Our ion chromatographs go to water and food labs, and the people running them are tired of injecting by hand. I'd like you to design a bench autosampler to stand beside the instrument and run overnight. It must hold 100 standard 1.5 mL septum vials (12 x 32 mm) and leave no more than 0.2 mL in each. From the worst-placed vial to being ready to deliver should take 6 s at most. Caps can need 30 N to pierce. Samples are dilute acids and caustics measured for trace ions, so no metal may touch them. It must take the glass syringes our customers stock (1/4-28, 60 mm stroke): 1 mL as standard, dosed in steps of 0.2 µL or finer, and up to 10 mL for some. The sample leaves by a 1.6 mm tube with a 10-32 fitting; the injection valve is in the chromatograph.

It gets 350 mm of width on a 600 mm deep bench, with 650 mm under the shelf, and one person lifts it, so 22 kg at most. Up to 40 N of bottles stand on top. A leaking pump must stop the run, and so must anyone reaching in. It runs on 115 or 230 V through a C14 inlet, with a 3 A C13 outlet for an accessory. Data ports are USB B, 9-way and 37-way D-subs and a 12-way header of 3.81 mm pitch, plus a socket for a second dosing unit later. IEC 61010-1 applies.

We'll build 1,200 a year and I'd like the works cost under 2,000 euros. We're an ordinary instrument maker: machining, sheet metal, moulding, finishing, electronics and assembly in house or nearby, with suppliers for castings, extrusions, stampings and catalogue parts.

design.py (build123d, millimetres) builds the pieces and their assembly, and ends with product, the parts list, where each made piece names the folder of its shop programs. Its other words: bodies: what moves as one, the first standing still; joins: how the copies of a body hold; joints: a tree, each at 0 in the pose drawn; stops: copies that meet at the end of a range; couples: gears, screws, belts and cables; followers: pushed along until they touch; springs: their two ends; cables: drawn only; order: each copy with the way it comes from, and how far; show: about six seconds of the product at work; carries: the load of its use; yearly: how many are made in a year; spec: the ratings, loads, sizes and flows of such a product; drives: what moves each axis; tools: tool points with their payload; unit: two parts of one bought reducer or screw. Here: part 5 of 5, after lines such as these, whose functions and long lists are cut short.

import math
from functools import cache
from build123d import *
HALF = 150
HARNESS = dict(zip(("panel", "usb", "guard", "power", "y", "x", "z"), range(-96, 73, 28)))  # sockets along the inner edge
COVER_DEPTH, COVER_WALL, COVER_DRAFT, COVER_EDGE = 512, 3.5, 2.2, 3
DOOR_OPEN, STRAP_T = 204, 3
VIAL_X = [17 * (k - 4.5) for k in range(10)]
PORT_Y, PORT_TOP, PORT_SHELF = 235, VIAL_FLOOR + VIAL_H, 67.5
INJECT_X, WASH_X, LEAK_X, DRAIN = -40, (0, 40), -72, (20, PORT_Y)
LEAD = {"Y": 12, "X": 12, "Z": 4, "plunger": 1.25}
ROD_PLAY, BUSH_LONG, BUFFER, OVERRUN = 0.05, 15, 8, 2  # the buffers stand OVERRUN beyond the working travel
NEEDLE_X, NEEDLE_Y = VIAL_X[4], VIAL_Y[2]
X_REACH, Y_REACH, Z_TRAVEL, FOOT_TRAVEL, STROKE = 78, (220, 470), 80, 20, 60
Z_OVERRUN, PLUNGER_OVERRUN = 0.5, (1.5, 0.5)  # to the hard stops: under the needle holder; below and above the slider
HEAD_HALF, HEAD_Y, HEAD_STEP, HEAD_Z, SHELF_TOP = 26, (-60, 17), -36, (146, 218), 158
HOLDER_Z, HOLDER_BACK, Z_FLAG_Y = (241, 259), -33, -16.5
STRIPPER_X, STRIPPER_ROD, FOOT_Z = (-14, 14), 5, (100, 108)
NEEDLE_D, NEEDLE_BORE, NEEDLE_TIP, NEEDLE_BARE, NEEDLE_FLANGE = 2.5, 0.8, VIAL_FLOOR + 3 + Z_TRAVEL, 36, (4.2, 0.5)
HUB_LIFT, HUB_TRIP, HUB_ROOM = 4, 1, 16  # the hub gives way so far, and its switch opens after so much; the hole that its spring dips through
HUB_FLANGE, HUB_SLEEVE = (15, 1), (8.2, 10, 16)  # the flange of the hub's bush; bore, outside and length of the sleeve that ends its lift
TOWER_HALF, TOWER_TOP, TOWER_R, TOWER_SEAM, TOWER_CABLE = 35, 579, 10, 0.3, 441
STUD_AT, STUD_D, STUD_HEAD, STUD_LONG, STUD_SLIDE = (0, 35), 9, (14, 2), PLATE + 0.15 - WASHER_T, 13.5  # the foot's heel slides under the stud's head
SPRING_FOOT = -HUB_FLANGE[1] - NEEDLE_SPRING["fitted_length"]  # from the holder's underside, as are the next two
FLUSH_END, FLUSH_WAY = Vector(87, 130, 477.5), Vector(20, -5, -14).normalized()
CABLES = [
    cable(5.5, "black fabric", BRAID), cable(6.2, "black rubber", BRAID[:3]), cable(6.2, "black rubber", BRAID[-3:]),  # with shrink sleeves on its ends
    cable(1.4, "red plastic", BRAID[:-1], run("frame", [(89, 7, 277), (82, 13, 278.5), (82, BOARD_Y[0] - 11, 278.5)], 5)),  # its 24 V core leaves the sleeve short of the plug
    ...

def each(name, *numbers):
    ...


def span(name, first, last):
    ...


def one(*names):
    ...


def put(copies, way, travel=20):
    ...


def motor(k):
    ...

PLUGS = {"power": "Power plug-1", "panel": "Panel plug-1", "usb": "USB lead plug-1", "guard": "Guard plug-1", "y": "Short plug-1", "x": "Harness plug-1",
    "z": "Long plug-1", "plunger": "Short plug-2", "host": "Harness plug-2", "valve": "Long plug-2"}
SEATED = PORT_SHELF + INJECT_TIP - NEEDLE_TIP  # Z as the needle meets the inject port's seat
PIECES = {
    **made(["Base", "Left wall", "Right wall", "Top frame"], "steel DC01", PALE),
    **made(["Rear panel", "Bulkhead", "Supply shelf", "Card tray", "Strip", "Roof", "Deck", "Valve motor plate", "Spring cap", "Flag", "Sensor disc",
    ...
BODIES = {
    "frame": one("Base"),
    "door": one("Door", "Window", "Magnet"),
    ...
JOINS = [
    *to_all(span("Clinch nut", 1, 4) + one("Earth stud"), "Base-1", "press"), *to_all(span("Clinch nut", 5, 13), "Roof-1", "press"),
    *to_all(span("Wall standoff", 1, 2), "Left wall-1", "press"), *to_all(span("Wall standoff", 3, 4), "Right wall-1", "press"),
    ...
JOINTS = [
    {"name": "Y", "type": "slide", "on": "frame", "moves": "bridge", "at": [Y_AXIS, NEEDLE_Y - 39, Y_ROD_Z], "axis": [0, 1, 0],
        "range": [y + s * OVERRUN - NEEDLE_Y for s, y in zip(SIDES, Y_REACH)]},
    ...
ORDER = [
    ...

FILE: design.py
    {"put": ["@bulkhead"], "path": [[0, -12, 0], [0, 0, 300]]}, put(span("Bulkhead screw", 1, 2), "-z"),
    put("@left wall", "-x", 30), put("@right wall", "+x", 30), put(span("Wall screw", 1, 6), "-z"), put(span("Tie screw", 1, 2), "+x", 30),
    put(span("Tie screw", 3, 4), "-x", 30),
    put("@top frame", "+z", 60), put(span("Frame screw", 1, 2), "+z"), put("@card tray", "+z", 40), put(span("Bulkhead screw", 3, 4), "+z"),
    {"put": ["@controller"], "path": [[0, 6.5, 0], [0, 0, 50]]}, put(span("Board screw", 1, 6), "+z"),
    put([PLUGS[lead] for lead in HARNESS if lead != "usb"], "+y", 10),
    put("@roof", "+z", 70), put(span("Frame screw", 3, 6), "+z"), put(span("Card screw", 1, 2), "-y"),
    put("@rear panel", "-y", 40), put(span("Panel screw", 1, 8), "-y"), put("Strip-1", "-y"), put(span("Strip screw", 1, 2), "-y"),
    put("@USB", "-y", 30), put(span("Strip screw", 3, 4), "-y"), put(PLUGS["usb"], "+y", 10),
    {"put": ["@loaded tray"], "path": [[0, 0, 15], [0, 240, 0]]},
    put("@door", "+y", 40), put("Lower hinge screw-1", "-z"), put("Upper hinge screw-1", "+z"),
    put("@cover", "+z", 80), put(span("Sealing washer", 1, 5), "+z"), put(span("Cover screw", 1, 4), "+z"), put("Tower stud-1", "+z"),
    put("Sealing washer-6", "+z"), put("Stud screw-1", "+z", 25),
    {"put": ["@tower"], "path": [[0, STUD_SLIDE, 0], [0, 0, 80]]}, put(span("Sealing washer", 7, 8), "+z", 80), put(span("Tower screw", 1, 2), "+z", 25),
    put("Syringe plug-1", "-y", 30), put(one("Flush fitting", "Tube tag"), FLUSH_WAY, 40),
]

product = {
    "name": "AS50 autosampler",
    "yearly": 1200,
    "pieces": PIECES,
    "bodies": BODIES,
    "joins": JOINS,
    "joints": JOINTS,
    "couples": [
        *[{"follows": f"{axis} screw", "drive": axis, "ratio": way * 360 / LEAD[axis], "between": [f"{axis} screw-1", f"{axis} nut-1"], "unit": True}
            for axis, way in zip("YXZ", (1, -1, -1))],
        *[{"follows": f"{axis} rotor", "drive": f"{axis} screw", "between": each("Pulley", 2 * k, 2 * k - 1), "belt": f"Belt-{k}"}
            for k, axis in enumerate("YXZ", 1)],
        {"follows": "plunger screw", "drive": "plunger", "ratio": -360 / LEAD["plunger"], "between": ["Plunger screw-1", "Plunger nut-1"]},
        {"follows": "valve rotor", "drive": "valve", "between": ["Pulley-7", "Valve pulley-1"], "belt": "Valve belt-1"},
    ],
    "followers": [{"joint": "stripper", "between": ["E-clip-3", "Needle holder-1"], "toward": -1},
        {"joint": "overload switch", "between": ["Switch plunger-1", "Needle hub-1"], "toward": 1}],
    "stops": [*[{"joint": axis, "at": end, "between": [carriage, f"{axis} buffer-{k}"]}
        for axis, carriage, joint, buffers in (("Y", "Y carriage-1", JOINTS[0], (1, 2)), ("X", "X carriage-1", JOINTS[1], (2, 1)))
        for end, k in zip(joint["range"], buffers)],
              {"joint": "Z", "at": OVERRUN, "between": ["Needle holder-1", "Z buffer-1"]},
              {"joint": "Z", "at": -Z_TRAVEL - Z_OVERRUN, "between": ["Needle holder-1", "Z stop-1"]},
              {"joint": "overload", "at": 0, "between": ["Needle hub-1", "Needle holder-1"]},
              {"joint": "overload", "at": HUB_LIFT, "between": ["Spring sleeve-1", "Hub bush-1"]},
              {"joint": "plunger", "at": PLUNGER_OVERRUN[1], "between": ["Slider-1", "End housing-1"]},
              {"joint": "plunger", "at": -STROKE - PLUNGER_OVERRUN[0], "between": ["Slider-1", "Slider stop-1"]},
              {"joint": "stripper", "at": -FOOT_TRAVEL, "between": ["E-clip-1", "Stripper bush-1"]},
              {"joint": "door", "at": 0, "between": ["Magnet-1", "Right wall-1"]}, {"joint": "door", "at": DOOR_OPEN, "between": ["Door-1", "Left wall-1"]}],
    "springs": [*[{"copy": f"Stripper spring-{k}", "from": ["stripper", [NEEDLE_X + x, NEEDLE_Y, FOOT_Z[1]]],
        "to": ["head", [NEEDLE_X + x, NEEDLE_Y, HEAD_Z[0]]]} for k, x in enumerate(STRIPPER_X, 1)],
        {"copy": "Needle spring-1", "from": ["needle", [NEEDLE_X, NEEDLE_Y, HOLDER_Z[0] + SPRING_FOOT]],
            "to": ["holder", [NEEDLE_X, NEEDLE_Y, HOLDER_Z[0] - HUB_FLANGE[1]]]}],
    # Forces from 0.15 N m running and 0.26 N m holding torque, through screws of 60%, 40% and 20% efficiency
    "drives": [
        {"joint": "Y", "by": motor(1), "rated": 45, "peak": 80, "speed": 150, "brake": False},
        {"joint": "X", "by": motor(2), "rated": 45, "peak": 80, "speed": 150, "brake": False},
        {"joint": "Z", "by": motor(3), "rated": 90, "peak": 160, "speed": 60, "brake": False},
        {"joint": "plunger", "by": motor(4), "rated": 150, "peak": 260, "speed": 15, "brake": False},
        {"joint": "valve", "by": motor(5), "rated": 0.3, "peak": 0.5, "speed": 360, "brake": False},
    ],
    "tools": [{"on": "Needle-1", "at": [NEEDLE_X, NEEDLE_Y, NEEDLE_TIP], "payload_kg": 0.1}],
    "cables": CABLES,
    "order": ORDER,
    "show": [
        {"move": {"door": 100}, "seconds": 0.7},
        {"move": {"door": 0}, "seconds": 0.7},
        {"move": {"X": VIAL_X[9] - NEEDLE_X}, "seconds": 0.7},
        {"move": {"Z": -Z_TRAVEL}, "seconds": 1.4},
        {"move": {"plunger": -STROKE / 2}, "seconds": 2},
        {"move": {"Z": 0}, "seconds": 1.4},
        {"move": {"X": INJECT_X - NEEDLE_X, "Y": PORT_Y - NEEDLE_Y}, "seconds": 0.9},
        {"move": {"Z": SEATED}, "seconds": 1.1},
        {"move": {"Z": SEATED - HUB_TRIP, "overload": HUB_TRIP}, "seconds": 0.2},
        {"move": {"plunger": 0}, "seconds": 2},
        {"move": {"Z": SEATED, "overload": 0}, "seconds": 0.2},
        {"move": {"Z": 0, "valve": 120}, "seconds": 1.1},
        {"move": {"X": 0, "Y": 0, "valve": 0}, "seconds": 0.9},
    ],
    "spec": {"size": [2 * HALF, COVER_DEPTH, TOWER_TOP], "grams": 17000, "volts": 230, "watts": 100,
             "loads": [{"on": "Needle holder-1", "newtons": 30, "way": [0, 0, 1], "at": [NEEDLE_X, NEEDLE_Y, HOLDER_Z[0]]},
                 {"on": "Needle-1", "newtons": 30, "way": [0, 0, 1], "at": [NEEDLE_X, NEEDLE_Y, NEEDLE_TIP]}]},
    "carries": [{"on": ["Top cover-1"], "newtons": 40}],
}
